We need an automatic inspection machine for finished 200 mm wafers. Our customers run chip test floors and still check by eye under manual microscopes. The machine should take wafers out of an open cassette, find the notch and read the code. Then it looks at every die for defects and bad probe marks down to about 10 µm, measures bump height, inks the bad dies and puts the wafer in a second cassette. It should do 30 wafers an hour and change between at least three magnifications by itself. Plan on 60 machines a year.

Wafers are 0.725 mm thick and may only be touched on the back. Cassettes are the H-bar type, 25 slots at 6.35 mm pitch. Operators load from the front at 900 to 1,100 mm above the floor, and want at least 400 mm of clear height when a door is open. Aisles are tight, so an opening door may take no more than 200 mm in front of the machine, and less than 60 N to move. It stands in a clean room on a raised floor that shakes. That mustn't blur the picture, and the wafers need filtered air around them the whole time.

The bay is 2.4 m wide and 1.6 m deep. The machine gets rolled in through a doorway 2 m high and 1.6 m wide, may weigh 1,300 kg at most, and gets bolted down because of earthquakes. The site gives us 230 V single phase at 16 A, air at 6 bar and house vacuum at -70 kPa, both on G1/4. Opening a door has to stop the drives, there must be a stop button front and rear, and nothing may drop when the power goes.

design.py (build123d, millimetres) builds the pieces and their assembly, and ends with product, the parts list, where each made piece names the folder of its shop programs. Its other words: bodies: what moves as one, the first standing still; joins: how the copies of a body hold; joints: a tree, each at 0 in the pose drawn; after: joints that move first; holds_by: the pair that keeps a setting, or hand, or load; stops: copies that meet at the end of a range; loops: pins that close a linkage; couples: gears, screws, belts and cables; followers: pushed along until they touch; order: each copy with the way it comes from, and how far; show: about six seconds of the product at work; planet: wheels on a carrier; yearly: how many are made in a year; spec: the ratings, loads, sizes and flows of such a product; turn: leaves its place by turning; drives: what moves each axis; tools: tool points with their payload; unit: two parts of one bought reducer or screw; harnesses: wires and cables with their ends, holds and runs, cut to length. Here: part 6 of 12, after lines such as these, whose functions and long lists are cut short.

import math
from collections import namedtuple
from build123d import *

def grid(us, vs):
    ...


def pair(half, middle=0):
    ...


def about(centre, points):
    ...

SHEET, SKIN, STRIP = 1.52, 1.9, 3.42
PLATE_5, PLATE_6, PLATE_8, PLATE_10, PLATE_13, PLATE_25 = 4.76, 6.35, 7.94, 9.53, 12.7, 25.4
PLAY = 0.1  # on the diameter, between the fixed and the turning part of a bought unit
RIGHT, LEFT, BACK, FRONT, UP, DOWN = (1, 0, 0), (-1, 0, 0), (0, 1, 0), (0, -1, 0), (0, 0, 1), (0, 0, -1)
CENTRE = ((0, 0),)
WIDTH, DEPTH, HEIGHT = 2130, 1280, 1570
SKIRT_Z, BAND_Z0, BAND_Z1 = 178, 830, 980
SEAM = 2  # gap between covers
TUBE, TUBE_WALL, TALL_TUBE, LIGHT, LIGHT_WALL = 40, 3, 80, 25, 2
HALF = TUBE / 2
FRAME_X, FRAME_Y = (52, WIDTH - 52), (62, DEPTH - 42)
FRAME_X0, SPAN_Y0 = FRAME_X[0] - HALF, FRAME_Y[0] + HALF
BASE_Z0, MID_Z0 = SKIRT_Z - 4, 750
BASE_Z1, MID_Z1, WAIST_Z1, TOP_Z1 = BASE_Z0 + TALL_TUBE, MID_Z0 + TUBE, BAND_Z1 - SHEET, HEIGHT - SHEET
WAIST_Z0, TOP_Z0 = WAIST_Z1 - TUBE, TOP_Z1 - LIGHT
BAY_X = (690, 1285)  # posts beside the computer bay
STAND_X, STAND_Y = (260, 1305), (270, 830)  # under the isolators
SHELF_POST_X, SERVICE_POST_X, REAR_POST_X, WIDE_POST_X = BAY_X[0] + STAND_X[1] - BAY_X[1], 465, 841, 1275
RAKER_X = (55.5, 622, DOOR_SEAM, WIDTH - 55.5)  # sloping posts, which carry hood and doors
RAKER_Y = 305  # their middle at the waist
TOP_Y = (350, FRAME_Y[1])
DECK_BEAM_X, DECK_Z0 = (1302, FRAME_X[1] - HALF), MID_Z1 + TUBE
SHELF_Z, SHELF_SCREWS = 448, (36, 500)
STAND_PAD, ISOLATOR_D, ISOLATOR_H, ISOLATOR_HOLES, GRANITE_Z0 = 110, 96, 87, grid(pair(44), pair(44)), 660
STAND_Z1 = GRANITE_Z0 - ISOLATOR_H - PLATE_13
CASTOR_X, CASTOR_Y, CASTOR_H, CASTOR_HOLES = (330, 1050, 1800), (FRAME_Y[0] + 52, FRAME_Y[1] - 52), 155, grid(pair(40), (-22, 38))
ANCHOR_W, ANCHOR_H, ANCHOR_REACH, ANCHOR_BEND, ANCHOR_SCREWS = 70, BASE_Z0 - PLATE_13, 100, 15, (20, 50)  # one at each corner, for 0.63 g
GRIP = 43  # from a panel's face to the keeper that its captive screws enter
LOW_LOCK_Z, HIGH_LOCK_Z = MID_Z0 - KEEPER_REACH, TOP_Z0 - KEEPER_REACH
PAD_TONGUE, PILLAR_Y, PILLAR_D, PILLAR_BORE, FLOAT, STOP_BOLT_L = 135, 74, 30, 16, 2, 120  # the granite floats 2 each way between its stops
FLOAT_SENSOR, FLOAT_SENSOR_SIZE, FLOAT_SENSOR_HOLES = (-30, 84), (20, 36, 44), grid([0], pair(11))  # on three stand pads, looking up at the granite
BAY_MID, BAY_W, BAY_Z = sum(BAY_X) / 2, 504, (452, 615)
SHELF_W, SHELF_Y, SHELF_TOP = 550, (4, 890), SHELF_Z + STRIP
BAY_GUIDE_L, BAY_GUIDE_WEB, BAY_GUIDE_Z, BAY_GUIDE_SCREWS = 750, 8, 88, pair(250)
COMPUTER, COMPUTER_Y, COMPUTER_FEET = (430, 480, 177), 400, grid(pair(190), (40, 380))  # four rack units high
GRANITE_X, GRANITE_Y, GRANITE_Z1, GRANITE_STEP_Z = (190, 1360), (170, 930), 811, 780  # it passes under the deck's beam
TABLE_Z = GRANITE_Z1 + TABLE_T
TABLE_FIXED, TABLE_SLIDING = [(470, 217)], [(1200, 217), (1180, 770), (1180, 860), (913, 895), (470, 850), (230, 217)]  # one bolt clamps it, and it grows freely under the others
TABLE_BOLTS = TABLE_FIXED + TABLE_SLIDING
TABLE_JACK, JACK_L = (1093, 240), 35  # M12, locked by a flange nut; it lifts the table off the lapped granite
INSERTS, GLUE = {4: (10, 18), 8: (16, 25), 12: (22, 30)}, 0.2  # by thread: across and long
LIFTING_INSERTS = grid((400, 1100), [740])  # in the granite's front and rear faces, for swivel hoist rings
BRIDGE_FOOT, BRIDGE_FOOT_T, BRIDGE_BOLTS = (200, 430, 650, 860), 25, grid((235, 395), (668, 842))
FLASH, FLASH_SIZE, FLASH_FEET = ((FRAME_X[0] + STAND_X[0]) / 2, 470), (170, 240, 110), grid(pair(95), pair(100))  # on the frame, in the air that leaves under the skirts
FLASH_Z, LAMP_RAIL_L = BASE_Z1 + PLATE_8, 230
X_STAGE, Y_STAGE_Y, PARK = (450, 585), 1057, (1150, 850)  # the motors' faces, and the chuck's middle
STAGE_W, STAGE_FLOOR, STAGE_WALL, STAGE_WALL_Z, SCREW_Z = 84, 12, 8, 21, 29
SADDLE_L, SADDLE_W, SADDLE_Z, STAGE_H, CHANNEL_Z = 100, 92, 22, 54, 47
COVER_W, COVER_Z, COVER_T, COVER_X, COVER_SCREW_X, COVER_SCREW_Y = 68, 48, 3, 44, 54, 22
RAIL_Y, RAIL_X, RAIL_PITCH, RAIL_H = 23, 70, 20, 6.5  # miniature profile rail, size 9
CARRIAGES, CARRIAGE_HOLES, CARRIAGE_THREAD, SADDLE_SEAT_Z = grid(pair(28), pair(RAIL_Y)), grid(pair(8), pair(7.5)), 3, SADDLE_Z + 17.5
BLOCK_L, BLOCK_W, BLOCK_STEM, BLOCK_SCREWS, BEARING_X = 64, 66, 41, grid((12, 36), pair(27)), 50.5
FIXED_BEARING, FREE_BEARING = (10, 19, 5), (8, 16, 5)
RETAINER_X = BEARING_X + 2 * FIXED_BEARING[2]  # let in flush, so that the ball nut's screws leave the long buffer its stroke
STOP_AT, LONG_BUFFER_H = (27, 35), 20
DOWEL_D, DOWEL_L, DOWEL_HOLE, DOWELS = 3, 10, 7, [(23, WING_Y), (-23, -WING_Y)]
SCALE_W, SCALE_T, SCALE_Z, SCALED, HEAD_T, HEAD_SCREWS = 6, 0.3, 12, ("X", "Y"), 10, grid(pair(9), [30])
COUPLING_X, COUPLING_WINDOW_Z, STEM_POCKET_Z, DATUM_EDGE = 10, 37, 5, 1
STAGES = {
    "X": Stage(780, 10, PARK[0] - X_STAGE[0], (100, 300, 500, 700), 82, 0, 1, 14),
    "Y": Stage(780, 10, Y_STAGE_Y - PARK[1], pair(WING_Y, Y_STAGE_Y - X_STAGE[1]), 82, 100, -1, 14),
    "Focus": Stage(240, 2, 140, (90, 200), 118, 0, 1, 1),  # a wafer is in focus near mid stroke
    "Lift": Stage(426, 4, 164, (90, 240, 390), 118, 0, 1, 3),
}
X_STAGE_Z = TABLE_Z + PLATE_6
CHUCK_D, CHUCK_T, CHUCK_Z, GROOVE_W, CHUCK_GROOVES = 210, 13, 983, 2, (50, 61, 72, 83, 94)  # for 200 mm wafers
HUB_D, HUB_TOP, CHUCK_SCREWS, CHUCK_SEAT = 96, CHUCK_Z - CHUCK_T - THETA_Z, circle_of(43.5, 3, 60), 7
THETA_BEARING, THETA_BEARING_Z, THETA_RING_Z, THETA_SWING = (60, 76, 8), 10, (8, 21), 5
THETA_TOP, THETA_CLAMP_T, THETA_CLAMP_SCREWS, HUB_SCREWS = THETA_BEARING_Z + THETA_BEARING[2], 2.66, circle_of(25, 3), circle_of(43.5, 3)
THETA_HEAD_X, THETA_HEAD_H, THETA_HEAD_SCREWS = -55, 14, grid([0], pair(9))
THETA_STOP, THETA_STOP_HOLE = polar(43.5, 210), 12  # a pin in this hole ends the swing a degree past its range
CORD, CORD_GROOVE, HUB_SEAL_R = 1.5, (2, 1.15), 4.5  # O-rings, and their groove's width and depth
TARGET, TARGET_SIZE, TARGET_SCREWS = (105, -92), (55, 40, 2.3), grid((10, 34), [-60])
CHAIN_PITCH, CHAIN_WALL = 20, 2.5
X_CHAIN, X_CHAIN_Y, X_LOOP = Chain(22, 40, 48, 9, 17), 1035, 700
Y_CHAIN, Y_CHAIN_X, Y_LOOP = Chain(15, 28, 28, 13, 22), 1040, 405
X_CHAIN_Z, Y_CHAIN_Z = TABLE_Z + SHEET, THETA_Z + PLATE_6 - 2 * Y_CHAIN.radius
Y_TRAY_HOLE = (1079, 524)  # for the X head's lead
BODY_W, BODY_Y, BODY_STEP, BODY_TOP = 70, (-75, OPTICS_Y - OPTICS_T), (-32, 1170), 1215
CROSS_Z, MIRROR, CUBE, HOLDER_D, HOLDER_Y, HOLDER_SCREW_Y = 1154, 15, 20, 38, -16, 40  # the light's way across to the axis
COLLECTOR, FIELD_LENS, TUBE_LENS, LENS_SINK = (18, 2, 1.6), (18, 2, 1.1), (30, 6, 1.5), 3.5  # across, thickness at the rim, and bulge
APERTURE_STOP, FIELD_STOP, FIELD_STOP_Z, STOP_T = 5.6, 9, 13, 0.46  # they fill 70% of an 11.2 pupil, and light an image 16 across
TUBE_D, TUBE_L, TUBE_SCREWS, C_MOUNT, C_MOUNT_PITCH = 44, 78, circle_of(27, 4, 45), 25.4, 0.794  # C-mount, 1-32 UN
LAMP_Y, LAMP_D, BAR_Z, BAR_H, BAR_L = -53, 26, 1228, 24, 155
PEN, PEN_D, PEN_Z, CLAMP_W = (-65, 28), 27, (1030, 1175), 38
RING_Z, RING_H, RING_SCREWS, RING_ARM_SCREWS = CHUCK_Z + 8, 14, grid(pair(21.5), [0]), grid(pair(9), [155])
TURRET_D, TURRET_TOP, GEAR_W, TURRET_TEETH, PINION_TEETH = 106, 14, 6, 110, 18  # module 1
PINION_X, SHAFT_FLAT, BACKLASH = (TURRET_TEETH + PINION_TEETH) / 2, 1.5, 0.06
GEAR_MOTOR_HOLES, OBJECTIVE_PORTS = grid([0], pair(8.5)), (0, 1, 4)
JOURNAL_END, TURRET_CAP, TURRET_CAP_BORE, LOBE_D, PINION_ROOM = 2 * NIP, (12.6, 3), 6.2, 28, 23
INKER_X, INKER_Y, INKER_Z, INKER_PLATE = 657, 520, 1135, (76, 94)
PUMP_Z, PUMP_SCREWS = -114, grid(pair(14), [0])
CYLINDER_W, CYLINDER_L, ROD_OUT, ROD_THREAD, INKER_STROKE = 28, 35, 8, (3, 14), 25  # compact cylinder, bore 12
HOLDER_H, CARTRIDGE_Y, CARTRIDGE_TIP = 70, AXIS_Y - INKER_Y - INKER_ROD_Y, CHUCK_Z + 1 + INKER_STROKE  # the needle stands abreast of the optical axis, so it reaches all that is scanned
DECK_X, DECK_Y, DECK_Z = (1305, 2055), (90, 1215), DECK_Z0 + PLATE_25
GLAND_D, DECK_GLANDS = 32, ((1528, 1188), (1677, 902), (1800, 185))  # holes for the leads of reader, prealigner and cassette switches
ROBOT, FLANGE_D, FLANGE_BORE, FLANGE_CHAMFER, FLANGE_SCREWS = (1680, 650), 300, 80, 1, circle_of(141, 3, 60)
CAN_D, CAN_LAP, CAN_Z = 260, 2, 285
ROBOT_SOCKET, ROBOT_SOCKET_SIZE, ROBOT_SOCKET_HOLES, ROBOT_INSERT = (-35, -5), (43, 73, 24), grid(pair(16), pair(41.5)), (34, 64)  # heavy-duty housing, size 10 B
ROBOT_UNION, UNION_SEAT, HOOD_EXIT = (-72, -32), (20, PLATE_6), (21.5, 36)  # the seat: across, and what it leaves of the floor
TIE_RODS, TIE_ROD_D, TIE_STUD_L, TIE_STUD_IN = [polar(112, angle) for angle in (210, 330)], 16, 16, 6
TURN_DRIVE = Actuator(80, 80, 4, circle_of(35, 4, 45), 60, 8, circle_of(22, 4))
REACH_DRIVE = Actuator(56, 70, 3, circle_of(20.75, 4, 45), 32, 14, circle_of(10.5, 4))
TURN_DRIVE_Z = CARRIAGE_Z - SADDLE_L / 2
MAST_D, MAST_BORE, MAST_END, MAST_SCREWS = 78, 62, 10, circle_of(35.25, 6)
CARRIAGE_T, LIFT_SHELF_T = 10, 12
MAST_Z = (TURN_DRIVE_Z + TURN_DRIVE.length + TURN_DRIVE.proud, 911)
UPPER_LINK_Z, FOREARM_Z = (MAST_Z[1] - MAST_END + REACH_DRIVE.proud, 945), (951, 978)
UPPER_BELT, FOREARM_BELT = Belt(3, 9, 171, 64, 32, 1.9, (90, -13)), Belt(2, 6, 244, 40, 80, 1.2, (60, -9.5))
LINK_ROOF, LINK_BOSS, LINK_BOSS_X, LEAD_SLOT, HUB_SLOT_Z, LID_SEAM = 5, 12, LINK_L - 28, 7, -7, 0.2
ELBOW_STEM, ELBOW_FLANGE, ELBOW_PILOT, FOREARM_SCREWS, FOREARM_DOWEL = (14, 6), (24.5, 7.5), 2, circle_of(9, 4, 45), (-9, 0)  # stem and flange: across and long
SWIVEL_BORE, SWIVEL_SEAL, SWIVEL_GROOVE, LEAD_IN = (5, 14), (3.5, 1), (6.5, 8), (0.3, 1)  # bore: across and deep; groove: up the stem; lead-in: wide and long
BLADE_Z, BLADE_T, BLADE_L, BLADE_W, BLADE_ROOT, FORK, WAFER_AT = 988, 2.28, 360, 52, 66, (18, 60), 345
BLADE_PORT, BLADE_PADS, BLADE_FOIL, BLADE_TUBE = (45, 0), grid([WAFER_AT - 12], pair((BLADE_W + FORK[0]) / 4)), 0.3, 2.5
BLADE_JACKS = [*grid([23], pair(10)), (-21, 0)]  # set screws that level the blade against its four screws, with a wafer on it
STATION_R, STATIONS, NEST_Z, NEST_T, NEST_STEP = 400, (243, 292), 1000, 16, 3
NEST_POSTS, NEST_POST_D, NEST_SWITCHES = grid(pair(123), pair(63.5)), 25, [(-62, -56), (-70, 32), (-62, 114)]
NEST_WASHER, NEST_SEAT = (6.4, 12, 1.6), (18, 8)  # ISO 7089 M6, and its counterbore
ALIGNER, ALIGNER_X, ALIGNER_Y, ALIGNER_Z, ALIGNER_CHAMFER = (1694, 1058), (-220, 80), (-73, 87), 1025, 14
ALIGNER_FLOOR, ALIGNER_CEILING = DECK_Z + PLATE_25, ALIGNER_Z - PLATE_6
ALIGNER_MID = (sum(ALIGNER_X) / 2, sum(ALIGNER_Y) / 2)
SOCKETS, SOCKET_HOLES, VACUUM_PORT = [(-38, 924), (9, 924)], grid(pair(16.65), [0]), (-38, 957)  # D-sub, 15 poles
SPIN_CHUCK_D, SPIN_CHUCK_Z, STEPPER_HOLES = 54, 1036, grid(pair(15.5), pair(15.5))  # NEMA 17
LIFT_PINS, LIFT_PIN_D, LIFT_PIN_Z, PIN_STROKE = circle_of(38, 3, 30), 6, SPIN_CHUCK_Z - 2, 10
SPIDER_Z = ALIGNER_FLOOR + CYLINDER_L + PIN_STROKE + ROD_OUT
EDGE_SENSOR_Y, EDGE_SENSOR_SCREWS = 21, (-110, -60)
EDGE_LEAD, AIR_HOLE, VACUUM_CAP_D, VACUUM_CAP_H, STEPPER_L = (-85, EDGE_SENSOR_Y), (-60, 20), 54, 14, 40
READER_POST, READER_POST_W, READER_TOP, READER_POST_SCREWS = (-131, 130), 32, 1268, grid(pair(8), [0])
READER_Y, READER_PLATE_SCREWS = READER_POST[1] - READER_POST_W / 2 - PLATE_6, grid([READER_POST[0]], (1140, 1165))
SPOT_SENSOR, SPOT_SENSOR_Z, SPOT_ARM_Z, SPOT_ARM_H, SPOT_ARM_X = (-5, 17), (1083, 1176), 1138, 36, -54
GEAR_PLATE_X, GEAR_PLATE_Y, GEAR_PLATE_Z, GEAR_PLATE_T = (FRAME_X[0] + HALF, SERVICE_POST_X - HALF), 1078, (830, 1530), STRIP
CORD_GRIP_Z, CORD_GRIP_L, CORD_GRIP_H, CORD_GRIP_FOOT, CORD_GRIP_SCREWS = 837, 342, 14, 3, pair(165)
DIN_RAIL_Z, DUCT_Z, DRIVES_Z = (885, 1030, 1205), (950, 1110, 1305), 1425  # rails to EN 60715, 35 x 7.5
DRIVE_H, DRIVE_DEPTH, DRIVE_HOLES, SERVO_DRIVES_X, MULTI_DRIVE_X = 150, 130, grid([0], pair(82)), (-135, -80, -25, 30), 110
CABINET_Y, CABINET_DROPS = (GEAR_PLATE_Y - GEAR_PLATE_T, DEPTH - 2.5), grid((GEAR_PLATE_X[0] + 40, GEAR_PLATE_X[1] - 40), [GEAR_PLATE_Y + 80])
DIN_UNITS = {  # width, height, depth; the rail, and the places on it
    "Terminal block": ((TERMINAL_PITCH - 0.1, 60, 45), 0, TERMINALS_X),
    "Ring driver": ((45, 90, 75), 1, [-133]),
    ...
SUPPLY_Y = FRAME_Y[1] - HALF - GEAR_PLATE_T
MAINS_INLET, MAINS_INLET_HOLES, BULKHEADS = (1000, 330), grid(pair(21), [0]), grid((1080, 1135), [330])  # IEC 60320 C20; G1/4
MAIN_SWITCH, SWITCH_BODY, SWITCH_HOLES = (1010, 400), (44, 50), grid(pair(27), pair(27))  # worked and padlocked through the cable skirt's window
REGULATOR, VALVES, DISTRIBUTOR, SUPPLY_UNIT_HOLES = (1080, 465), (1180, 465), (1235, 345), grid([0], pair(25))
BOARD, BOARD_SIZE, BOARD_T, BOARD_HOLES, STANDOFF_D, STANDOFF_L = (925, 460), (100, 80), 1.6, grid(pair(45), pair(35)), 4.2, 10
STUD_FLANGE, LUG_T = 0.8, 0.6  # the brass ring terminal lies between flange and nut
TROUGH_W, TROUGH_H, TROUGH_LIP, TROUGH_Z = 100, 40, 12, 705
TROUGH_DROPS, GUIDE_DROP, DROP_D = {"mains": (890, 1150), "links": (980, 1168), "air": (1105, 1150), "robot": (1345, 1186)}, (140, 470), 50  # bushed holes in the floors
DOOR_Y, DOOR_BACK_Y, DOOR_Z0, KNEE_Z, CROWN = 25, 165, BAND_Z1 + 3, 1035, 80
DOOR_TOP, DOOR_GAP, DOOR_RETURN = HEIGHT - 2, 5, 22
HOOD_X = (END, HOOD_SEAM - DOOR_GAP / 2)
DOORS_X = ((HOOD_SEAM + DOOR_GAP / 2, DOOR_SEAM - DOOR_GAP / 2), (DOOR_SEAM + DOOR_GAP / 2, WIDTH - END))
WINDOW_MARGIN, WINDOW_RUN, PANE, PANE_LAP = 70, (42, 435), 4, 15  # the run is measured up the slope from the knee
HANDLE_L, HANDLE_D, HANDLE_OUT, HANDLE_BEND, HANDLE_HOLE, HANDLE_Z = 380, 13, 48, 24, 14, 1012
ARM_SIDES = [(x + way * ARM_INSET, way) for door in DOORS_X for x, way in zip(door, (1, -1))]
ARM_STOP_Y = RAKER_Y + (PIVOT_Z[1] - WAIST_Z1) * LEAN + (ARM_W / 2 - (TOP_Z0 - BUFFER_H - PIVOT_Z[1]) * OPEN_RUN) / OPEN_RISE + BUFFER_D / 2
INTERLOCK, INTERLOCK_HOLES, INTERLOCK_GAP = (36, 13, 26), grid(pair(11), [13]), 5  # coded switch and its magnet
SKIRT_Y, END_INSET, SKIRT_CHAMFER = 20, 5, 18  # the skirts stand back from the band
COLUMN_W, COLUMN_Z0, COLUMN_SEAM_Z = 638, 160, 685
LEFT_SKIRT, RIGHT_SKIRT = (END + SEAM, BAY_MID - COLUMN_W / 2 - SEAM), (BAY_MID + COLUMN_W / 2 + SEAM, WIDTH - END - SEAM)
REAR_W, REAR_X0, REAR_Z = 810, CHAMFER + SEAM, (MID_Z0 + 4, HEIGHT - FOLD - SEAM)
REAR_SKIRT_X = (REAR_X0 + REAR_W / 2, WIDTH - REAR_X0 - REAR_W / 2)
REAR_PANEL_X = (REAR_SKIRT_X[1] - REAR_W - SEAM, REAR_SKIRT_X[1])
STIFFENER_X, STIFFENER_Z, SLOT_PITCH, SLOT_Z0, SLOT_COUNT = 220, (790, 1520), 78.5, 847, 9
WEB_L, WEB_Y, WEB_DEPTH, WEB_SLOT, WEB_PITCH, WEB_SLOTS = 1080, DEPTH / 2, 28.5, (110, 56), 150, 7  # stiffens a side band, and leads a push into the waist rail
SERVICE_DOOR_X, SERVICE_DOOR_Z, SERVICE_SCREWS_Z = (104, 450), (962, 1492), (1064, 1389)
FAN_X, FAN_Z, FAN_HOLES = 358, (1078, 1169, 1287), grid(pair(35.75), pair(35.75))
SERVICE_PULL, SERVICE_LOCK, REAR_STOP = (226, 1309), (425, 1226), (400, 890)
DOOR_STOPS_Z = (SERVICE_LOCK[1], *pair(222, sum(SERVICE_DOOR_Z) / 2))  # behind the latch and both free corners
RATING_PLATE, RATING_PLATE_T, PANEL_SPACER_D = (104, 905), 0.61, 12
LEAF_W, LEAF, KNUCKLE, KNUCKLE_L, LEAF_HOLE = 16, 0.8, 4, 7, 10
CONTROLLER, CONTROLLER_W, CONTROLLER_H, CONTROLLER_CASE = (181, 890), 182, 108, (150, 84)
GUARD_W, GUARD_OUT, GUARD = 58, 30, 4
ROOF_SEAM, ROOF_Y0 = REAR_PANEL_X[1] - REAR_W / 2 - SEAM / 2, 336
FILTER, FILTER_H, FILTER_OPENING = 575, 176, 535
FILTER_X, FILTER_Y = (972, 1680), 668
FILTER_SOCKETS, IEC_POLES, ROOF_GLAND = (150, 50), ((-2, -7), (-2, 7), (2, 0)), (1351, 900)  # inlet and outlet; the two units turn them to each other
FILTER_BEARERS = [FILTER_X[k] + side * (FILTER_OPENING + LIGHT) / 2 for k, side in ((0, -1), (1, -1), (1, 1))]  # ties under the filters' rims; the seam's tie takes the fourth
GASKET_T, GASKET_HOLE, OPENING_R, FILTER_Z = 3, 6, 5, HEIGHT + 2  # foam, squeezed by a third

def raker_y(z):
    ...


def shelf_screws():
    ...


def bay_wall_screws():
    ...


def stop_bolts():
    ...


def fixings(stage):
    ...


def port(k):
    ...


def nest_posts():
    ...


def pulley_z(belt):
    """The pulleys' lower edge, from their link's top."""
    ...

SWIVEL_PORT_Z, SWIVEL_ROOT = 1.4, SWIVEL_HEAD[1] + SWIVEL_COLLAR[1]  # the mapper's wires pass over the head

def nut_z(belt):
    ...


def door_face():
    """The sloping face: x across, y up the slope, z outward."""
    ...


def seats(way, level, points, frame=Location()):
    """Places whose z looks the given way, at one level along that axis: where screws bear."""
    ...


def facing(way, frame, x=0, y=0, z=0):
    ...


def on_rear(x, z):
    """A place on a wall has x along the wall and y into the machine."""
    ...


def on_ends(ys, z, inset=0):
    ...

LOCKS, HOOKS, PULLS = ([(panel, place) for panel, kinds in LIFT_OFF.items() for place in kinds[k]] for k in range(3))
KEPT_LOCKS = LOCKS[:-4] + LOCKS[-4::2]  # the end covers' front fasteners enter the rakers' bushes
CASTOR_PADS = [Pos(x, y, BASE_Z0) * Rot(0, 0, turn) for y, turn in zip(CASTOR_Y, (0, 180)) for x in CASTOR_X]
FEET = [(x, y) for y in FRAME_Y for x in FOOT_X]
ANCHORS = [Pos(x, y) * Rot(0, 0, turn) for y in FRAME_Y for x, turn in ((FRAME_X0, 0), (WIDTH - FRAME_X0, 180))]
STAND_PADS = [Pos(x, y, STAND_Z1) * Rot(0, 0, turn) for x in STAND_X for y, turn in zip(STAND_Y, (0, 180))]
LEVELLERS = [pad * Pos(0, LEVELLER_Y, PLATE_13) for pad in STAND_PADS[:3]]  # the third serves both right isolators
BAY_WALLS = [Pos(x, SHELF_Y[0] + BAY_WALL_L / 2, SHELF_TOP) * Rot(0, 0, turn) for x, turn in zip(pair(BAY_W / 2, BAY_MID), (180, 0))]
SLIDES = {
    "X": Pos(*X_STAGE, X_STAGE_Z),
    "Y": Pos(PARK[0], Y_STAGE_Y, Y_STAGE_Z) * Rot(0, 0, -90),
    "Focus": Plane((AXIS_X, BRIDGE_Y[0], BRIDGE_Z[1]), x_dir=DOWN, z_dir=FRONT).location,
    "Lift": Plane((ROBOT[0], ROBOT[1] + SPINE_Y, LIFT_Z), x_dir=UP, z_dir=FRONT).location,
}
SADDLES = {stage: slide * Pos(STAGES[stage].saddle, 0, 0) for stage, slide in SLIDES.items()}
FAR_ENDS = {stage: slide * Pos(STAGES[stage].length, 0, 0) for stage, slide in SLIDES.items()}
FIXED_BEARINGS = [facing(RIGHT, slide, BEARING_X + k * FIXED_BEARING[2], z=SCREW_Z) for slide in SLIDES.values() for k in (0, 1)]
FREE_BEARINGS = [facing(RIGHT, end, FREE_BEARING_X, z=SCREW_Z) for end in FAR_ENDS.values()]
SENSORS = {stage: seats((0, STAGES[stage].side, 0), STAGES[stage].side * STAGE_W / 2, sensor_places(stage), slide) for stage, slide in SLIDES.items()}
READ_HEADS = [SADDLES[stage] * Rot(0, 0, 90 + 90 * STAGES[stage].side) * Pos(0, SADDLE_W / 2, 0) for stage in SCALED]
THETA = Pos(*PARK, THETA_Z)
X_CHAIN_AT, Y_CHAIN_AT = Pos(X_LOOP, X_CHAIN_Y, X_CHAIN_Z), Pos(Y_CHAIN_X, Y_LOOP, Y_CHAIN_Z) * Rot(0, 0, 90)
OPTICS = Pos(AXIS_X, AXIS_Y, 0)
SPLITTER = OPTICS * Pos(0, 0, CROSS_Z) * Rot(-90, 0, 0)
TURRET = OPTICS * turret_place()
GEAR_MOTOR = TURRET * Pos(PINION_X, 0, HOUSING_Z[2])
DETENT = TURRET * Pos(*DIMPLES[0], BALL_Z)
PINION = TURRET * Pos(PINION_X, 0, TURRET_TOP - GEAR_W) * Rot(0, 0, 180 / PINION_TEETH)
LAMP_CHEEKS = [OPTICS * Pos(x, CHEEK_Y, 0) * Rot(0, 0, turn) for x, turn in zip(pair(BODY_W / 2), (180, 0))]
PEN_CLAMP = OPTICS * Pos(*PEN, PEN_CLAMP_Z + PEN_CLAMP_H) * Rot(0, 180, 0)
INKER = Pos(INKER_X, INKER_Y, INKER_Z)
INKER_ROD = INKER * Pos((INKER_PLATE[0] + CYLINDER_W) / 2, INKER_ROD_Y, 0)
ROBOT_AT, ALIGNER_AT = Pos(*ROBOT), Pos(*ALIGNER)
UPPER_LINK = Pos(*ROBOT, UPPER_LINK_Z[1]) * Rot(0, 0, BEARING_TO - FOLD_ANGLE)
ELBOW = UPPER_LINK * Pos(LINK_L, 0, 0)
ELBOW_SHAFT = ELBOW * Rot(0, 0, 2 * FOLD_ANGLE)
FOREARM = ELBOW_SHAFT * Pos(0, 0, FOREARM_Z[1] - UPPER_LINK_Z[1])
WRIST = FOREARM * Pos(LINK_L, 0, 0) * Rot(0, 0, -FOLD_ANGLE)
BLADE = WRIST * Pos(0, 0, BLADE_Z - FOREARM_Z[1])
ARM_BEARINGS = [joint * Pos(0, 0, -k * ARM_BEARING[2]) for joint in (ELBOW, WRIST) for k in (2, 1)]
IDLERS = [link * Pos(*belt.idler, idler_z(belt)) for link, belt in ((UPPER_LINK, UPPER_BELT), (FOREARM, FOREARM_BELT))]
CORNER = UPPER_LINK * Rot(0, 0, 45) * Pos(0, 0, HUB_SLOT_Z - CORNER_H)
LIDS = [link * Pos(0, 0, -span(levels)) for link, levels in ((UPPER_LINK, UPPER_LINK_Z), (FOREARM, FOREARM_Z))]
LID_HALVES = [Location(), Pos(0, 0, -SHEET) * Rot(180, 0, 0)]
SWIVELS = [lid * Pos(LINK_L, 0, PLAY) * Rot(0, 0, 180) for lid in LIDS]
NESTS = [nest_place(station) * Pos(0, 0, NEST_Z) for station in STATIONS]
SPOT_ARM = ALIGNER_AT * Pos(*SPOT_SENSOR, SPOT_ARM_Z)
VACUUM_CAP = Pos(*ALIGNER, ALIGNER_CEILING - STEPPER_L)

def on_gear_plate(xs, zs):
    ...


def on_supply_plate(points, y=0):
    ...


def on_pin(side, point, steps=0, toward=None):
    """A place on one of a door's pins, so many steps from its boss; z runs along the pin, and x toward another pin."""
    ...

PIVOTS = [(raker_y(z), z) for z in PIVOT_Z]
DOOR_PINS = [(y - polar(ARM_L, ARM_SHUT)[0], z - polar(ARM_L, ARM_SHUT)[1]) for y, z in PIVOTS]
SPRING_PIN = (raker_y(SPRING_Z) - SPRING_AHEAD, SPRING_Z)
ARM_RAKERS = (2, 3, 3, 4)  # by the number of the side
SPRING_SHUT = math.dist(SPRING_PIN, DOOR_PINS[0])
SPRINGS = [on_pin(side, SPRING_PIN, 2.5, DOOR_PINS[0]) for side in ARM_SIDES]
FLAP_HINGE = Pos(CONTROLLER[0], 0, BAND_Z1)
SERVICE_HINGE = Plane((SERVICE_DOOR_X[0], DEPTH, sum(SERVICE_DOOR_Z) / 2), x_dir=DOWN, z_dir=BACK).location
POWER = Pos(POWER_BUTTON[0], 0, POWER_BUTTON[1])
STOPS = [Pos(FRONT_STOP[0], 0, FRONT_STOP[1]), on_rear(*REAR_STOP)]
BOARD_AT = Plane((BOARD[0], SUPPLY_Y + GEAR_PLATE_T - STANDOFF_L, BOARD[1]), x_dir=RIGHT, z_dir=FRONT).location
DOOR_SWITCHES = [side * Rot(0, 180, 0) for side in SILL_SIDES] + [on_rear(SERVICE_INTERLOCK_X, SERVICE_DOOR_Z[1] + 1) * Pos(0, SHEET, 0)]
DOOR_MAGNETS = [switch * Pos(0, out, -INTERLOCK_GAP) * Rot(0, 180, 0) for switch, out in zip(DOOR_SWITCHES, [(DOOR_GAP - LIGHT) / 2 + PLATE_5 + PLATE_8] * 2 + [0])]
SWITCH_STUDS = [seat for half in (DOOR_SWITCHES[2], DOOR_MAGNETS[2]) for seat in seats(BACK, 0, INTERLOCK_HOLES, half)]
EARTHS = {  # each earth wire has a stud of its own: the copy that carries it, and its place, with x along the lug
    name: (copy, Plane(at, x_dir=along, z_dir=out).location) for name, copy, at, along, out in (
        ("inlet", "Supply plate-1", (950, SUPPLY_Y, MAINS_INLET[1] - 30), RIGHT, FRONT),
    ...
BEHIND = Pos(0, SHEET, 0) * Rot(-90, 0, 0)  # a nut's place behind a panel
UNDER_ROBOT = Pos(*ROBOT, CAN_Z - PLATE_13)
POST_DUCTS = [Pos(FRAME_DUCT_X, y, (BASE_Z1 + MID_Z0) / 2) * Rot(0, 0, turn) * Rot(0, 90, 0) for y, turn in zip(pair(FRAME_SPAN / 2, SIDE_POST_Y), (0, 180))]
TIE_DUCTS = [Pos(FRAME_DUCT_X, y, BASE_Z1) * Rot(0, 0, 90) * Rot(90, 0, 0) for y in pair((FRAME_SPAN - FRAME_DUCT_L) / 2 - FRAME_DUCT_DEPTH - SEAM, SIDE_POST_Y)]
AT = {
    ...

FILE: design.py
    "Stop pillar": [pad * Pos(0, PILLAR_Y, PLATE_13) for pad in STAND_PADS],
    "Shelf post": [Pos(SHELF_POST_X, STAND_Y[1], BASE_Z1)],
    "Shelf rail": [Pos(BAY_X[0] + HALF, FRAME_Y[0], SHELF_Z - HALF), Pos(SHELF_POST_X + HALF, STAND_Y[1], SHELF_Z - HALF)],
    "Left mid rail": [Pos(FRAME_X[0] + HALF, FRAME_Y[0], MID_Z0 + HALF)],
    "Bay mid rail": [Pos(BAY_X[0] + HALF, FRAME_Y[0], MID_Z0 + HALF)],
    "Right mid rail": [Pos(BAY_X[1] + HALF, FRAME_Y[0], MID_Z0 + HALF)],
    "Rear mid rail": [Pos(FRAME_X0, FRAME_Y[1], MID_Z0 + HALF)],
    "Side mid rail": [Pos(x, SPAN_Y0, MID_Z0 + HALF) for x in FRAME_X],
    "Upper post": [Pos(x, FRAME_Y[1], MID_Z1) for x in (FRAME_X[0], SERVICE_POST_X, FRAME_X[1])],
    "Wide post": [Pos(WIDE_POST_X, FRAME_Y[1], MID_Z1)],
    "Deck beam": [Pos(x, SPAN_Y0, MID_Z1 + HALF) for x in DECK_BEAM_X],
    "Front waist rail": [Pos(FRAME_X0, FRAME_Y[0], WAIST_Z0 + HALF)],
    "Side waist rail": [Pos(x, SPAN_Y0, WAIST_Z0 + HALF) for x in FRAME_X],
    "Partition leg": [Pos(RAKER_X[2], RAKER_Y, DECK_Z0)],
    "Hood sill": [Pos(RAKER_X[1], SPAN_Y0, WAIST_Z1)],
    "Partition sill": [Pos(RAKER_X[2], SPAN_Y0, WAIST_Z1 - LIGHT / 2)],
    "Raker": [Pos(x, RAKER_Y, WAIST_Z1) for x in RAKER_X],
    "Raker bush": [facing(RIGHT, Location(), x - LIGHT / 2, raker_y(HIGH_LOCK_Z), HIGH_LOCK_Z) for x in RAKER_X[::3]],
    "Rear top rail": [Pos(FRAME_X0, TOP_Y[1], TOP_Z0 + LIGHT / 2)],
    "Top tie": [Pos(x, TOP_Y[0] + LIGHT / 2, TOP_Z0 + LIGHT / 2) for x in (*RAKER_X[:2], RAKER_X[3], *FILTER_BEARERS)],
    "Seam tie": [Pos(ROOF_SEAM, TOP_Y[0] + LIGHT / 2, TOP_Z0 + LIGHT / 2)],
    "Front top rail": [Pos(FRAME_X0, TOP_Y[0], TOP_Z0 + LIGHT / 2)],
    "Foot pad": [Pos(x, y, BASE_Z0) for x, y in FEET],
    "Anchor pad": [corner * Pos(0, 0, BASE_Z0) for corner in ANCHORS],
    "Lamp rail": [Pos(FLASH[0], FLASH[1] + y, BASE_Z1) for _, y in FLASH_FEET[:2]],
    "Castor pad": CASTOR_PADS,
    "Keeper": [place * Pos(0, GRIP, 0) for _, place in KEPT_LOCKS],
    "Hook": [place for _, place in HOOKS],
    "Levelling foot": [Pos(x, y, 0) for x, y in FEET],
    "Foot nut": seats(DOWN, BASE_Z0 - PLATE_13, FEET),
    "Castor": [pad * Pos(0, 8, -PLATE_13) for pad in CASTOR_PADS],
    "Anchor bracket": ANCHORS,
    # Computer bay, granite and bridge
    "Shelf": [Pos(0, 0, SHELF_TOP)],
    "Bay wall": BAY_WALLS,
    "Bay guide": [wall * Pos(0, 0, BAY_GUIDE_Z) for wall in BAY_WALLS],
    "Heat shield": [Pos(BAY_MID, 0, SHELF_TOP)],
    "Computer": [Pos(BAY_MID, COMPUTER_Y, SHELF_TOP)],
    "Isolator": [pad * Pos(0, 0, PLATE_13) * Rot(0, 0, turn) for pad, turn in zip(STAND_PADS, (0, 0, 0, 180))],
    "Granite": [Pos(0, 0, GRANITE_Z0)],

    "Granite insert": seats(UP, GRANITE_Z1 - INSERTS[8][1] - 1, TABLE_BOLTS + BRIDGE_BOLTS),
    "Large insert": [face * Pos(0, 0, -INSERTS[12][1] - 1) for face in seats(DOWN, GRANITE_Z0, stop_bolts()) + seats(FRONT, GRANITE_Y[0], LIFTING_INSERTS) + seats(BACK, GRANITE_Y[1], LIFTING_INSERTS)],
    "Stop bolt": seats(DOWN, STAND_Z1 - FLOAT, stop_bolts()),
    "Levelling valve": LEVELLERS,
    "Valve lever": LEVELLERS,
    "Float sensor": [pad * Pos(*FLOAT_SENSOR, PLATE_13) for pad in STAND_PADS[:3]],
    "Table": [Pos(0, 0, GRANITE_Z1)],
    "Table spacer": seats(UP, GRANITE_Z1 - 1, TABLE_SLIDING),
    "Table jack": [Pos(*TABLE_JACK, GRANITE_Z1 + JACK_L)],
    "Flange nut": [Pos(*TABLE_JACK, TABLE_Z)],
    "Bridge": [Location()],
    "Flash lamp": [Pos(*FLASH, FLASH_Z)],
    # Ball screw slides
    **{f"{stage} base": [slide] for stage, slide in SLIDES.items()},
    **{f"{stage} cover": [slide * Pos(0, 0, COVER_Z)] for stage, slide in SLIDES.items()},
    **{f"{stage} rail": [slide * Pos(0, y, STAGE_FLOOR) for y in pair(RAIL_Y)] for stage, slide in SLIDES.items()},
    **{f"{stage} {name}": [slide * Pos(0, 0, SCREW_Z)] for stage, slide in SLIDES.items() for name in ("screw", "motor", "motor shaft")},
    **{f"{stage} nut": [saddle * Pos(-SADDLE_L / 2, 0, SCREW_Z)] for stage, saddle in SADDLES.items()},
    "Rail carriage": [saddle * Pos(x, y, STAGE_FLOOR) for saddle in SADDLES.values() for x, y in CARRIAGES],
    "Saddle": list(SADDLES.values()),
    "Motor block": list(SLIDES.values()),
    "End plate": list(FAR_ENDS.values()),
    "Fixed bearing outer": FIXED_BEARINGS,
    "Fixed bearing inner": FIXED_BEARINGS,
    "Free bearing outer": FREE_BEARINGS,
    "Free bearing inner": FREE_BEARINGS,
    "Bearing retainer": [slide * Pos(RETAINER_X, 0, SCREW_Z) for slide in SLIDES.values()],
    "Bearing nut": [facing(LEFT, slide, BEARING_X, z=SCREW_Z) for slide in SLIDES.values()],
    "Coupling": [facing(RIGHT, slide, COUPLING_X, z=SCREW_Z) for slide in SLIDES.values()],
    "Long buffer": [facing(RIGHT, slide, BLOCK_L, *STOP_AT) for slide in SLIDES.values()],
    "Short buffer": [facing(LEFT, end, -STAGES[stage].stop_post, *STOP_AT) for stage, end in FAR_ENDS.items()],
    "Stop post": [facing(LEFT, FAR_ENDS["Y"], 0, *STOP_AT)],
    "Circlip": [bearing * Pos(0, 0, FREE_BEARING[2]) for bearing in FREE_BEARINGS],
    "Dowel": [seat for saddle in SADDLES.values() for seat in seats(UP, STAGE_H - DOWEL_L / 2, DOWELS, saddle)],
    "Limit sensor": [seat for places in SENSORS.values() for seat in places],
    "Scale": [SLIDES[stage] * Pos(0, -STAGES[stage].side * (STAGE_W + SCALE_T) / 2, 0) for stage in SCALED],
    "Read head": READ_HEADS,
    # Wafer stage
    "Riser": [Pos(*X_STAGE, GRANITE_Z1)],
    "Riser insert": seats(UP, X_STAGE_Z - INSERTS[4][1] - 1, about(X_STAGE, fixings("X"))),
    "X chain tray": [Pos(0, 0, TABLE_Z)],
    "Y chain tray": [Pos(0, 0, Y_CHAIN_Z)],
    "Chain post": [Pos(X_LOOP + (X_CHAIN.upper - 1) * CHAIN_PITCH, X_CHAIN_Y, Y_CHAIN_Z)],
    "X chain": [X_CHAIN_AT],
    "Y chain": [Y_CHAIN_AT],
    "X chain bracket": [X_CHAIN_AT * Pos((X_CHAIN.lower - 1) * CHAIN_PITCH, 0, 0)],
    "Y chain bracket": [Y_CHAIN_AT * Pos((Y_CHAIN.upper - 1) * CHAIN_PITCH, 0, 2 * Y_CHAIN.radius)],
    "Theta base": [THETA],
    "Theta bearing inner": [THETA * Pos(0, 0, THETA_BEARING_Z)],
    "Theta bearing outer": [THETA * Pos(0, 0, THETA_BEARING_Z)],
    "Theta stator": [THETA * Pos(0, 0, THETA_BEARING_Z)],
    "Theta rotor": [THETA * Pos(0, 0, THETA_BEARING_Z)],
    "Theta clamp": [THETA * Pos(0, 0, THETA_TOP)],
    "Theta ring": [THETA],
    "Theta stop pin": [THETA * Pos(*THETA_STOP, THETA_RING_Z[0] - 4)],
    "Theta scale": [THETA * Pos(0, 0, THETA_BEARING_Z)],
    "Theta head": [THETA * Pos(THETA_HEAD_X, 0, PLATE_6)],
    "Hub seal": [THETA * Pos(0, 0, HUB_TOP - CORD_GROOVE[1] + CORD / 2)],
    "Barb elbow": [VACUUM_CAP * Pos(0, 0, -VACUUM_CAP_H)],
    "Chuck elbow": [THETA * Pos(0, 0, THETA_BEARING_Z) * Rot(0, 0, -90)],
    "Theta hub": [THETA],
    "Chuck": [Pos(*PARK, CHUCK_Z)],
    "Target bracket": [THETA * Pos(0, 0, PLATE_6)],
    "Target": [Pos(*PARK, CHUCK_Z) * Pos(*TARGET)],
    # Microscope and inker
    "Optics plate": [OPTICS],
    "Illuminator": [OPTICS],
    "Collector lens": [OPTICS * Pos(0, LAMP_Y, BODY_STEP[1] + COLLECTOR[1] + LENS_SINK - 4)],
    "Field stop": [OPTICS * Pos(0, LAMP_Y, BODY_STEP[1] + FIELD_STOP_Z - STOP_T)],
    "Fold mirror": [OPTICS * Pos(0, LAMP_Y, CROSS_Z)],
    "Beam splitter": [OPTICS * Pos(0, 0, CROSS_Z)],
    "Splitter holder": [SPLITTER],
    "Field lens": [SPLITTER * Pos(0, 0, HOLDER_Y + LENS_SINK)],
    "Light trap": [SPLITTER],
    "Long set screw": [facing(RIGHT, OPTICS, (HOLDER_D - PLAY / 2) / 2 + 8, HOLDER_SCREW_Y, CROSS_Z)],
    "Tube lens": [OPTICS * Pos(0, 0, BODY_TOP + TUBE_LENS[1] + LENS_SINK)],
    "Camera tube": [OPTICS * Pos(0, 0, BODY_TOP)],
    "Camera clamp": [OPTICS * Pos(0, 0, BODY_TOP)],
    "Camera": [OPTICS * Pos(0, 0, BODY_TOP + TUBE_L)],
    "Lamp tube": [OPTICS * Pos(0, LAMP_Y, BODY_STEP[1])],
    "Lamp cheek": LAMP_CHEEKS,
    "Lamp bar": [OPTICS * Pos(0, 0, BAR_Z)],
    "Guide ferrule": [OPTICS * Pos(0, LAMP_Y, BAR_Z + BAR_H)],
    "Flash monitor": LAMP_CHEEKS[:1],
    "Turret driver": LAMP_CHEEKS[1:],
    "Pen clamp": [PEN_CLAMP],
    "Height pen": [OPTICS * Pos(*PEN, PEN_Z[0])],
    "Ring arm": [OPTICS],
    "Ring light": [OPTICS * Pos(0, 0, RING_Z)],
    "Turret housing": [TURRET],
    "Turret": [TURRET],
    "Index plate": [TURRET],
    "Gear tray": [TURRET],
    "Turret cap": [TURRET * Pos(0, 0, -TURRET_CAP[1])],
    "Turret bearing outer": [TURRET * Pos(0, 0, k * FIXED_BEARING[2]) for k in (0, 1)],
    "Turret bearing inner": [TURRET * Pos(0, 0, k * FIXED_BEARING[2]) for k in (0, 1)],
    "Objective": [TURRET * port(k) for k in OBJECTIVE_PORTS],
    "Turret motor": [GEAR_MOTOR],
    "Turret motor shaft": [GEAR_MOTOR * Rot(0, 0, 180 / PINION_TEETH)],
    "Pinion": [PINION],
    "Set screw": [facing(RIGHT, PINION, SHAFT_FLAT + 4, z=-GEAR_W / 2), *seats(UP, 4, BLADE_JACKS, BLADE), FOREARM * Pos(0, 0, -LINK_ROOF)],
    "Detent": [DETENT],
    "Detent ball": [DETENT],
    "Inker arm": [INKER],
    "Inker plate": [INKER],
    "Pump hanger": [INKER],
    "Ink pump": [INKER * Pos(0, 0, PUMP_Z)],
    "Inker cylinder": [INKER_ROD * Rot(0, 180, 0)],
    "Inker rod": [INKER_ROD * Rot(0, 180, 0)],
    "Cartridge holder": [INKER_ROD * Pos(0, 0, -ROD_OUT)],
    "Ink cartridge": [INKER_ROD * Pos(0, CARTRIDGE_Y, CARTRIDGE_TIP - INKER_Z)],
    # Deck and robot
    "Deck": [Pos(0, 0, DECK_Z0)],
    "Cable bush": [*seats(UP, DECK_Z, DECK_GLANDS), Pos(*Y_TRAY_HOLE, Y_CHAIN_Z)],
    "Robot flange": [Pos(*ROBOT, DECK_Z)],
    "Robot spine": [ROBOT_AT],
    "Robot can": [Pos(*ROBOT, CAN_Z - CAN_LAP)],
    "Robot floor": [Pos(*ROBOT, CAN_Z)],
    "Robot socket": [UNDER_ROBOT * Pos(*ROBOT_SOCKET)],
    "Loom bracket": [Pos(*ROBOT, z) for z in (TURN_DRIVE_Z - LIFT_SHELF_T, MAST_Z[1] - MAST_END - REACH_DRIVE.length)],
    "Tie rod": seats(UP, CAN_Z, TIE_RODS, ROBOT_AT),
    "Tie stud": seats(DOWN, DECK_Z + TIE_STUD_IN - TIE_STUD_L, TIE_RODS, ROBOT_AT),
    "Lift carriage": [ROBOT_AT],
    "Lift shelf": [ROBOT_AT],
    "Turn drive": [Pos(*ROBOT, TURN_DRIVE_Z + TURN_DRIVE.length)],
    "Turn drive output": [Pos(*ROBOT, TURN_DRIVE_Z + TURN_DRIVE.length)],
    "Mast foot": [Pos(*ROBOT, MAST_Z[0])],
    "Mast": [Pos(*ROBOT, MAST_Z[0] + MAST_END)],
    "Mast cap": [Pos(*ROBOT, MAST_Z[1])],
    "Reach drive": [Pos(*ROBOT, MAST_Z[1] - MAST_END)],
    "Reach drive output": [UPPER_LINK * Pos(0, 0, MAST_Z[1] - MAST_END - UPPER_LINK_Z[1])],
    "Upper link": [UPPER_LINK],
    "Upper link lid": [LIDS[0] * half for half in LID_HALVES],
    "Upper belt": [UPPER_LINK * Pos(0, 0, pulley_z(UPPER_BELT))],
    "Elbow shaft": [ELBOW_SHAFT],
    "Forearm dowel": [FOREARM * Pos(*FOREARM_DOWEL, -DOWEL_L)],
    "Idler bush": IDLERS,
    "Idler inner": IDLERS,
    "Idler outer": IDLERS,
    "Corner block": [CORNER],
    "Swivel": SWIVELS,
    "Swivel seal": [swivel * Pos(0, 0, SWIVEL_ROOT + sum(SWIVEL_GROOVE) / 2) for swivel in SWIVELS],
    "Elbow neck": [ELBOW],
    "Elbow pulley": [ELBOW_SHAFT * Pos(0, 0, pulley_z(UPPER_BELT))],
    "Forearm": [FOREARM],
    "Forearm lid": [LIDS[1] * half for half in LID_HALVES],
    "Forearm belt": [FOREARM * Pos(0, 0, pulley_z(FOREARM_BELT))],
    "Wrist shaft": [WRIST],
    "Wrist pulley": [WRIST * Pos(0, 0, pulley_z(FOREARM_BELT))],
    "Arm bearing outer": ARM_BEARINGS,
    "Arm bearing inner": ARM_BEARINGS,
    "Pulley key": [ELBOW_SHAFT, WRIST],
    "Pulley nut": [facing(DOWN, ELBOW_SHAFT, z=nut_z(UPPER_BELT)), facing(DOWN, WRIST, z=nut_z(FOREARM_BELT))],
    "Blade": [BLADE],
    "Blade block": [BLADE * Pos(0, 0, BLADE_T)],
    "Blade cover": [BLADE],
    "Blade seal": [BLADE * Pos(*BLADE_PORT, BLADE_T + 0.375)],
    "Mapper": [BLADE * Pos(0, 0, BLADE_T)],
    # Cassette plates, prealigner and reader
    "Cassette plate": NESTS,
    "Nest post": [Pos(x, y, DECK_Z) for x, y in nest_posts()],
    "Nest washer": seats(UP, NEST_Z - NEST_SEAT[1], nest_posts()),
    "Nest switch": [nest * Pos(x, y, -NEST_STEP) for nest in NESTS for x, y in NEST_SWITCHES],
    "Aligner base": [Pos(*ALIGNER, DECK_Z)],
    "Aligner end": [ALIGNER_AT, ALIGNER_AT * Pos(2 * ALIGNER_MID[0], 2 * ALIGNER_MID[1]) * Rot(0, 0, 180)],
    "Aligner front": [ALIGNER_AT * Pos(0, ALIGNER_Y[0] - SHEET)],
    "Aligner back": [ALIGNER_AT * Pos(0, ALIGNER_Y[1])],
    "Aligner top": [Pos(*ALIGNER, ALIGNER_Z)],
    "Aligner socket": [ALIGNER_AT * Pos(x, ALIGNER_Y[0] - SHEET, z) for x, z in SOCKETS],
    "Tube fitting": [ALIGNER_AT * Pos(VACUUM_PORT[0], ALIGNER_Y[0] - SHEET, VACUUM_PORT[1]), UNDER_ROBOT * Pos(*ROBOT_UNION, PLATE_13 - UNION_SEAT[1]) * Rot(90, 0, 0)],
    "Fitting nut": seats(BACK, ALIGNER_Y[0], [VACUUM_PORT], ALIGNER_AT) + seats(UP, PLATE_13, [ROBOT_UNION], UNDER_ROBOT),
    "Spin motor": [Pos(*ALIGNER, ALIGNER_CEILING)],
    "Spin motor shaft": [Pos(*ALIGNER, SPIN_CHUCK_Z - 63)],
    "Spin chuck": [Pos(*ALIGNER, SPIN_CHUCK_Z)],
    "Vacuum cap": [VACUUM_CAP],
    "Shaft seal": [VACUUM_CAP * Pos(0, 0, -1)],
    "Pin cylinder": [Pos(*ALIGNER, SPIDER_Z - ROD_OUT)],
    "Pin rod": [Pos(*ALIGNER, SPIDER_Z - ROD_OUT)],
    "Rod nut": [facing(DOWN, ALIGNER_AT, z=SPIDER_Z)],
    "Spider": [Pos(*ALIGNER, SPIDER_Z)],
    "Lift pin": [Pos(x, y, SPIDER_Z + PLATE_6) for x, y in about(ALIGNER, LIFT_PINS)],
    "Edge sensor": [ALIGNER_AT * Pos(0, EDGE_SENSOR_Y, ALIGNER_Z)],
    "Reader post": [ALIGNER_AT * Pos(*READER_POST)],
    "Reader plate": [ALIGNER_AT * Pos(0, READER_Y)],
    "Code camera": [ALIGNER_AT * Pos(0, READER_Y)],
    "Spot arm": [SPOT_ARM],
    "Spot sensor": [ALIGNER_AT * Pos(*SPOT_SENSOR, SPOT_SENSOR_Z[0])],
    # Electrics and supplies
    "Gear plate": [Location()],
    "Cabinet floor": [Pos(0, 0, GEAR_PLATE_Z[0] - SHEET)],
    "Cabinet lid": [Pos(0, 0, GEAR_PLATE_Z[1])],
    "DIN rail": on_gear_plate([0], DIN_RAIL_Z),
    "Wire duct": on_gear_plate([0], DUCT_Z),
    "Duct cover": on_gear_plate([0], DUCT_Z),
    "Cord grip": on_gear_plate([0], [CORD_GRIP_Z]),
    "Servo drive": on_gear_plate(SERVO_DRIVES_X, [DRIVES_Z]),
    "Multi-axis drive": on_gear_plate([MULTI_DRIVE_X], [DRIVES_Z]),
    **{name: on_gear_plate(places, [DIN_RAIL_Z[rail]]) for name, (_, rail, places) in DIN_UNITS.items()},
    "Main switch": on_supply_plate([MAIN_SWITCH], GEAR_PLATE_T),
    "Main switch handle": on_supply_plate([MAIN_SWITCH], GEAR_PLATE_T),
    "Supply plate": on_supply_plate(CENTRE),
    "Mains inlet": on_supply_plate([MAINS_INLET], GEAR_PLATE_T),
    "Bulkhead": on_supply_plate(BULKHEADS, GEAR_PLATE_T),
    "Bulkhead nut": seats(FRONT, SUPPLY_Y, BULKHEADS),
    "Regulator": on_supply_plate([REGULATOR]),
    "Valve island": on_supply_plate([VALVES]),
    "Air distributor": on_supply_plate([DISTRIBUTOR]),
    "Trigger board": [BOARD_AT],
    "Board standoff": seats(UP, -STANDOFF_L, BOARD_HOLES, BOARD_AT),
    "Earth stud": [stud for _, stud in EARTHS.values()],
    "Earth nut": [stud * Pos(0, 0, STUD_FLANGE + LUG_T) for _, stud in EARTHS.values()],
    "Rear trough": [Pos(0, FRAME_Y[1] - HALF, 0)],
    "Handler trough": [Pos(0, FRAME_Y[1] - HALF, 0)],
    "Left trough": [Pos(FRAME_X[0] + HALF, 0, 0) * Rot(0, 0, 90)],

    "Trough grommet": seats(UP, TROUGH_Z, [*TROUGH_DROPS.values(), GUIDE_DROP]) + seats(UP, GEAR_PLATE_Z[0] - SHEET, CABINET_DROPS) + seats(UP, HEIGHT - SHEET, [ROOF_GLAND]),
    "Frame duct": POST_DUCTS + TIE_DUCTS,
    # Hood and doors
    "Hood skin": [Pos(HOOD_X[0], 0, 0)],
    "Hood rib": [Pos(RAKER_X[0] + LIGHT / 2, 0, 0), Pos(RAKER_X[1] - LIGHT / 2 - PLATE_5, 0, 0)],
    "Scanner door skin": [Pos(DOORS_X[0][0], 0, 0)],
    "Handler door skin": [Pos(DOORS_X[1][0], 0, 0)],
    "Cheek": [Pos(x, 0, 0) for left, right in DOORS_X for x in (left, right - PLATE_5)],
    "Hood cheek": [Pos(HOOD_X[0], 0, 0)],
    "Scanner pane": [Pos(DOORS_X[0][0], 0, 0) * door_face() * Pos(0, 0, -SKIN - PANE)],
    "Handler pane": [Pos(DOORS_X[1][0], 0, 0) * door_face() * Pos(0, 0, -SKIN - PANE)],
    "Handle": [Pos(sum(door) / 2, DOOR_Y, HANDLE_Z) for door in DOORS_X],
    "Door boss": [on_pin(side, pin) * Rot(180, 0, 0) for side in ARM_SIDES for pin in DOOR_PINS],
    "Long boss": [on_pin(ARM_SIDES[0], pin) * Rot(180, 0, 0) for pin in PIVOTS],
    "Short boss": [on_pin(side, pin) * Rot(180, 0, 0) for side in ARM_SIDES[1:] for pin in PIVOTS],
    "Strut lug": [Pos(RAKER_X[k - 1] + way * (LIGHT + PLATE_6) / 2, *SPRING_PIN) for k, (_, way) in zip(ARM_RAKERS, ARM_SIDES)],
    "Long strut post": [on_pin(ARM_SIDES[0], SPRING_PIN, 2) * Rot(180, 0, 0)],
    "Short strut post": [on_pin(side, SPRING_PIN, 2) * Rot(180, 0, 0) for side in ARM_SIDES[1:]],
    "Door arm": [on_pin(side, pivot, 0.5, pin) for pivot, pin in zip(PIVOTS, DOOR_PINS) for side in ARM_SIDES],
    "Short pivot pin": [on_pin(side, pin) for pin in (*PIVOTS, DOOR_PINS[1]) for side in ARM_SIDES] + [on_pin(side, SPRING_PIN, 2) for side in ARM_SIDES],
    "Long pivot pin": [on_pin(side, DOOR_PINS[0]) for side in ARM_SIDES],
    "Pin spacer": [on_pin(side, DOOR_PINS[0], 1) for side in ARM_SIDES],
    "Gas spring tube": SPRINGS,
    "Gas spring rod": [place * Pos(SPRING_SHUT, 0, 0) for place in SPRINGS],
    "Arm buffer": seats(DOWN, TOP_Z0, [(x + way * PLATE_8 / 2, ARM_STOP_Y) for x, way in ARM_SIDES]),
    "Door rest": seats(DOWN, BAND_Z1, [(x, DOOR_Y + DOOR_RETURN / 2) for x, _ in ARM_SIDES]),
    "Door seal": [Pos(0, TOP_Y[0] - LIGHT / 2, DOOR_TOP)],
    "Door switch": DOOR_SWITCHES,
    "Door magnet": DOOR_MAGNETS,
    "Magnet pad": DOOR_MAGNETS[:2],
    "Interlock stud": SWITCH_STUDS,
    "Interlock nut": [stud * Pos(0, 0, INTERLOCK[1]) for stud in SWITCH_STUDS],
    # Panels and bands
    "Left front skirt": [Pos(sum(LEFT_SKIRT) / 2, SKIRT_Y, SKIRT_Z)],
    "Right front skirt": [Pos(sum(RIGHT_SKIRT) / 2, SKIRT_Y, SKIRT_Z)],
    "Rear skirt": [on_rear(x, SKIRT_Z) for x in REAR_SKIRT_X],
    "Cable skirt": [on_rear(WIDTH / 2, SKIRT_Z)],
    "Rear panel": [on_rear(x, REAR_Z[0]) for x in REAR_PANEL_X],
    "Stiffener": [on_rear(x, STIFFENER_Z[0]) * Pos(0, SHEET, 0) for panel in REAR_PANEL_X for x in pair(STIFFENER_X, panel)],
    "Column head": [Pos(BAY_MID, 0, COLUMN_SEAM_Z + SEAM)],
    "Column cover": [Pos(BAY_MID, 0, COLUMN_Z0)],
    "Left end skirt": [Pos(0, 0, SKIRT_Z)],
    "Right end skirt": [Pos(WIDTH, 0, SKIRT_Z)],
    "Left side band": [Pos(0, 0, BAND_Z0)],
    "Right side band": [Pos(WIDTH, 0, BAND_Z0)],
    "Band web": on_ends([WEB_Y], (BAND_Z0 + WAIST_Z1) / 2, SHEET),
    "Left end cover": [Pos(0, 0, BAND_Z1)],
    "Right end cover": [Pos(WIDTH, 0, BAND_Z1)],
    "Left front band": [Location()],
    "Band strip": [Pos(0, LEAF_HOLE, WAIST_Z1)],
    "Right front band": [Location()],
    "Flush pull": [place for _, place in PULLS] + [on_rear(*SERVICE_PULL)],
    "Panel fastener": [place for _, place in LOCKS],
    "Inker controller": [Pos(CONTROLLER[0], 0, CONTROLLER[1])],
    "Flap": [FLAP_HINGE],
    "Flap hinge": [FLAP_HINGE],
    "Flap hinge leaf": [FLAP_HINGE],
    "Button guard": [POWER],
    "Power button": [POWER],
    "On key": [POWER],
    "Off key": [POWER * Rot(0, 180, 0)],
    "Stop guard": STOPS,
    "Stop button": [place * Pos(0, -GUARD, 0) for place in STOPS],
    "Button nut": [place * BEHIND for place in (POWER, *STOPS)],
    "Service panel": [on_rear(0, 0)],
    "Panel spacer": seats(BACK, FRAME_Y[1] + HALF, grid((FRAME_X[0], SERVICE_POST_X), SERVICE_SCREWS_Z)),
    "Door stop": [on_rear(SERVICE_DOOR_X[1] + 9, z) * Pos(0, SHEET, 0) for z in DOOR_STOPS_Z],
    "Service door": [on_rear(0, 0)],
    "Service hinge": [SERVICE_HINGE],
    "Service hinge leaf": [SERVICE_HINGE],
    "Hinge strip": [SERVICE_HINGE * Pos(0, y, -SHEET) for y in (LEAF_HOLE, -LEAF_HOLE)],
    "Fan": [on_rear(FAN_X, z) * Pos(0, SHEET, 0) for z in FAN_Z],
    "Fan guard": [on_rear(FAN_X, z) for z in FAN_Z],
    "Lock barrel": [on_rear(*SERVICE_LOCK)],
    "Lock plug": [on_rear(*SERVICE_LOCK)],
    "Lock cam": [on_rear(*SERVICE_LOCK)],
    "Lock nut": [on_rear(*SERVICE_LOCK) * BEHIND * Rot(0, 0, 30)],
    "Rating plate": [on_rear(*RATING_PLATE)],
    "Left roof": [Pos(0, 0, HEIGHT)],
    "Right roof": [Pos(0, 0, HEIGHT)],
    "Filter gasket": [Pos(x, FILTER_Y, HEIGHT) for x in FILTER_X],
    "Filter unit": [Pos(x, FILTER_Y, FILTER_Z) * Rot(0, 0, turn) for x, turn in zip(FILTER_X, (0, 180))],
    "Filter box": [Pos(0, 0, FILTER_Z + FILTER_H + SHEET) * Rot(-90, 0, 0)],
}

# Sets of screws: the piece, and the place of each
SCREWS = {
    "castors": ("Cap screw M8x16", [seat for pad in CASTOR_PADS for seat in seats(DOWN, -PLATE_13 - 3, CASTOR_HOLES, pad)]),
    "anchor": ("Cap screw M8x20", [seat for corner in ANCHORS for seat in seats(DOWN, ANCHOR_H - PLATE_10, grid(ANCHOR_SCREWS, [0]), corner)]),
    "shelf": ("Button screw M5x12", seats(UP, SHELF_TOP, shelf_screws())),
    "bay walls": ("Button screw M3x6", seats(UP, SHELF_TOP + SHEET, bay_wall_screws())),
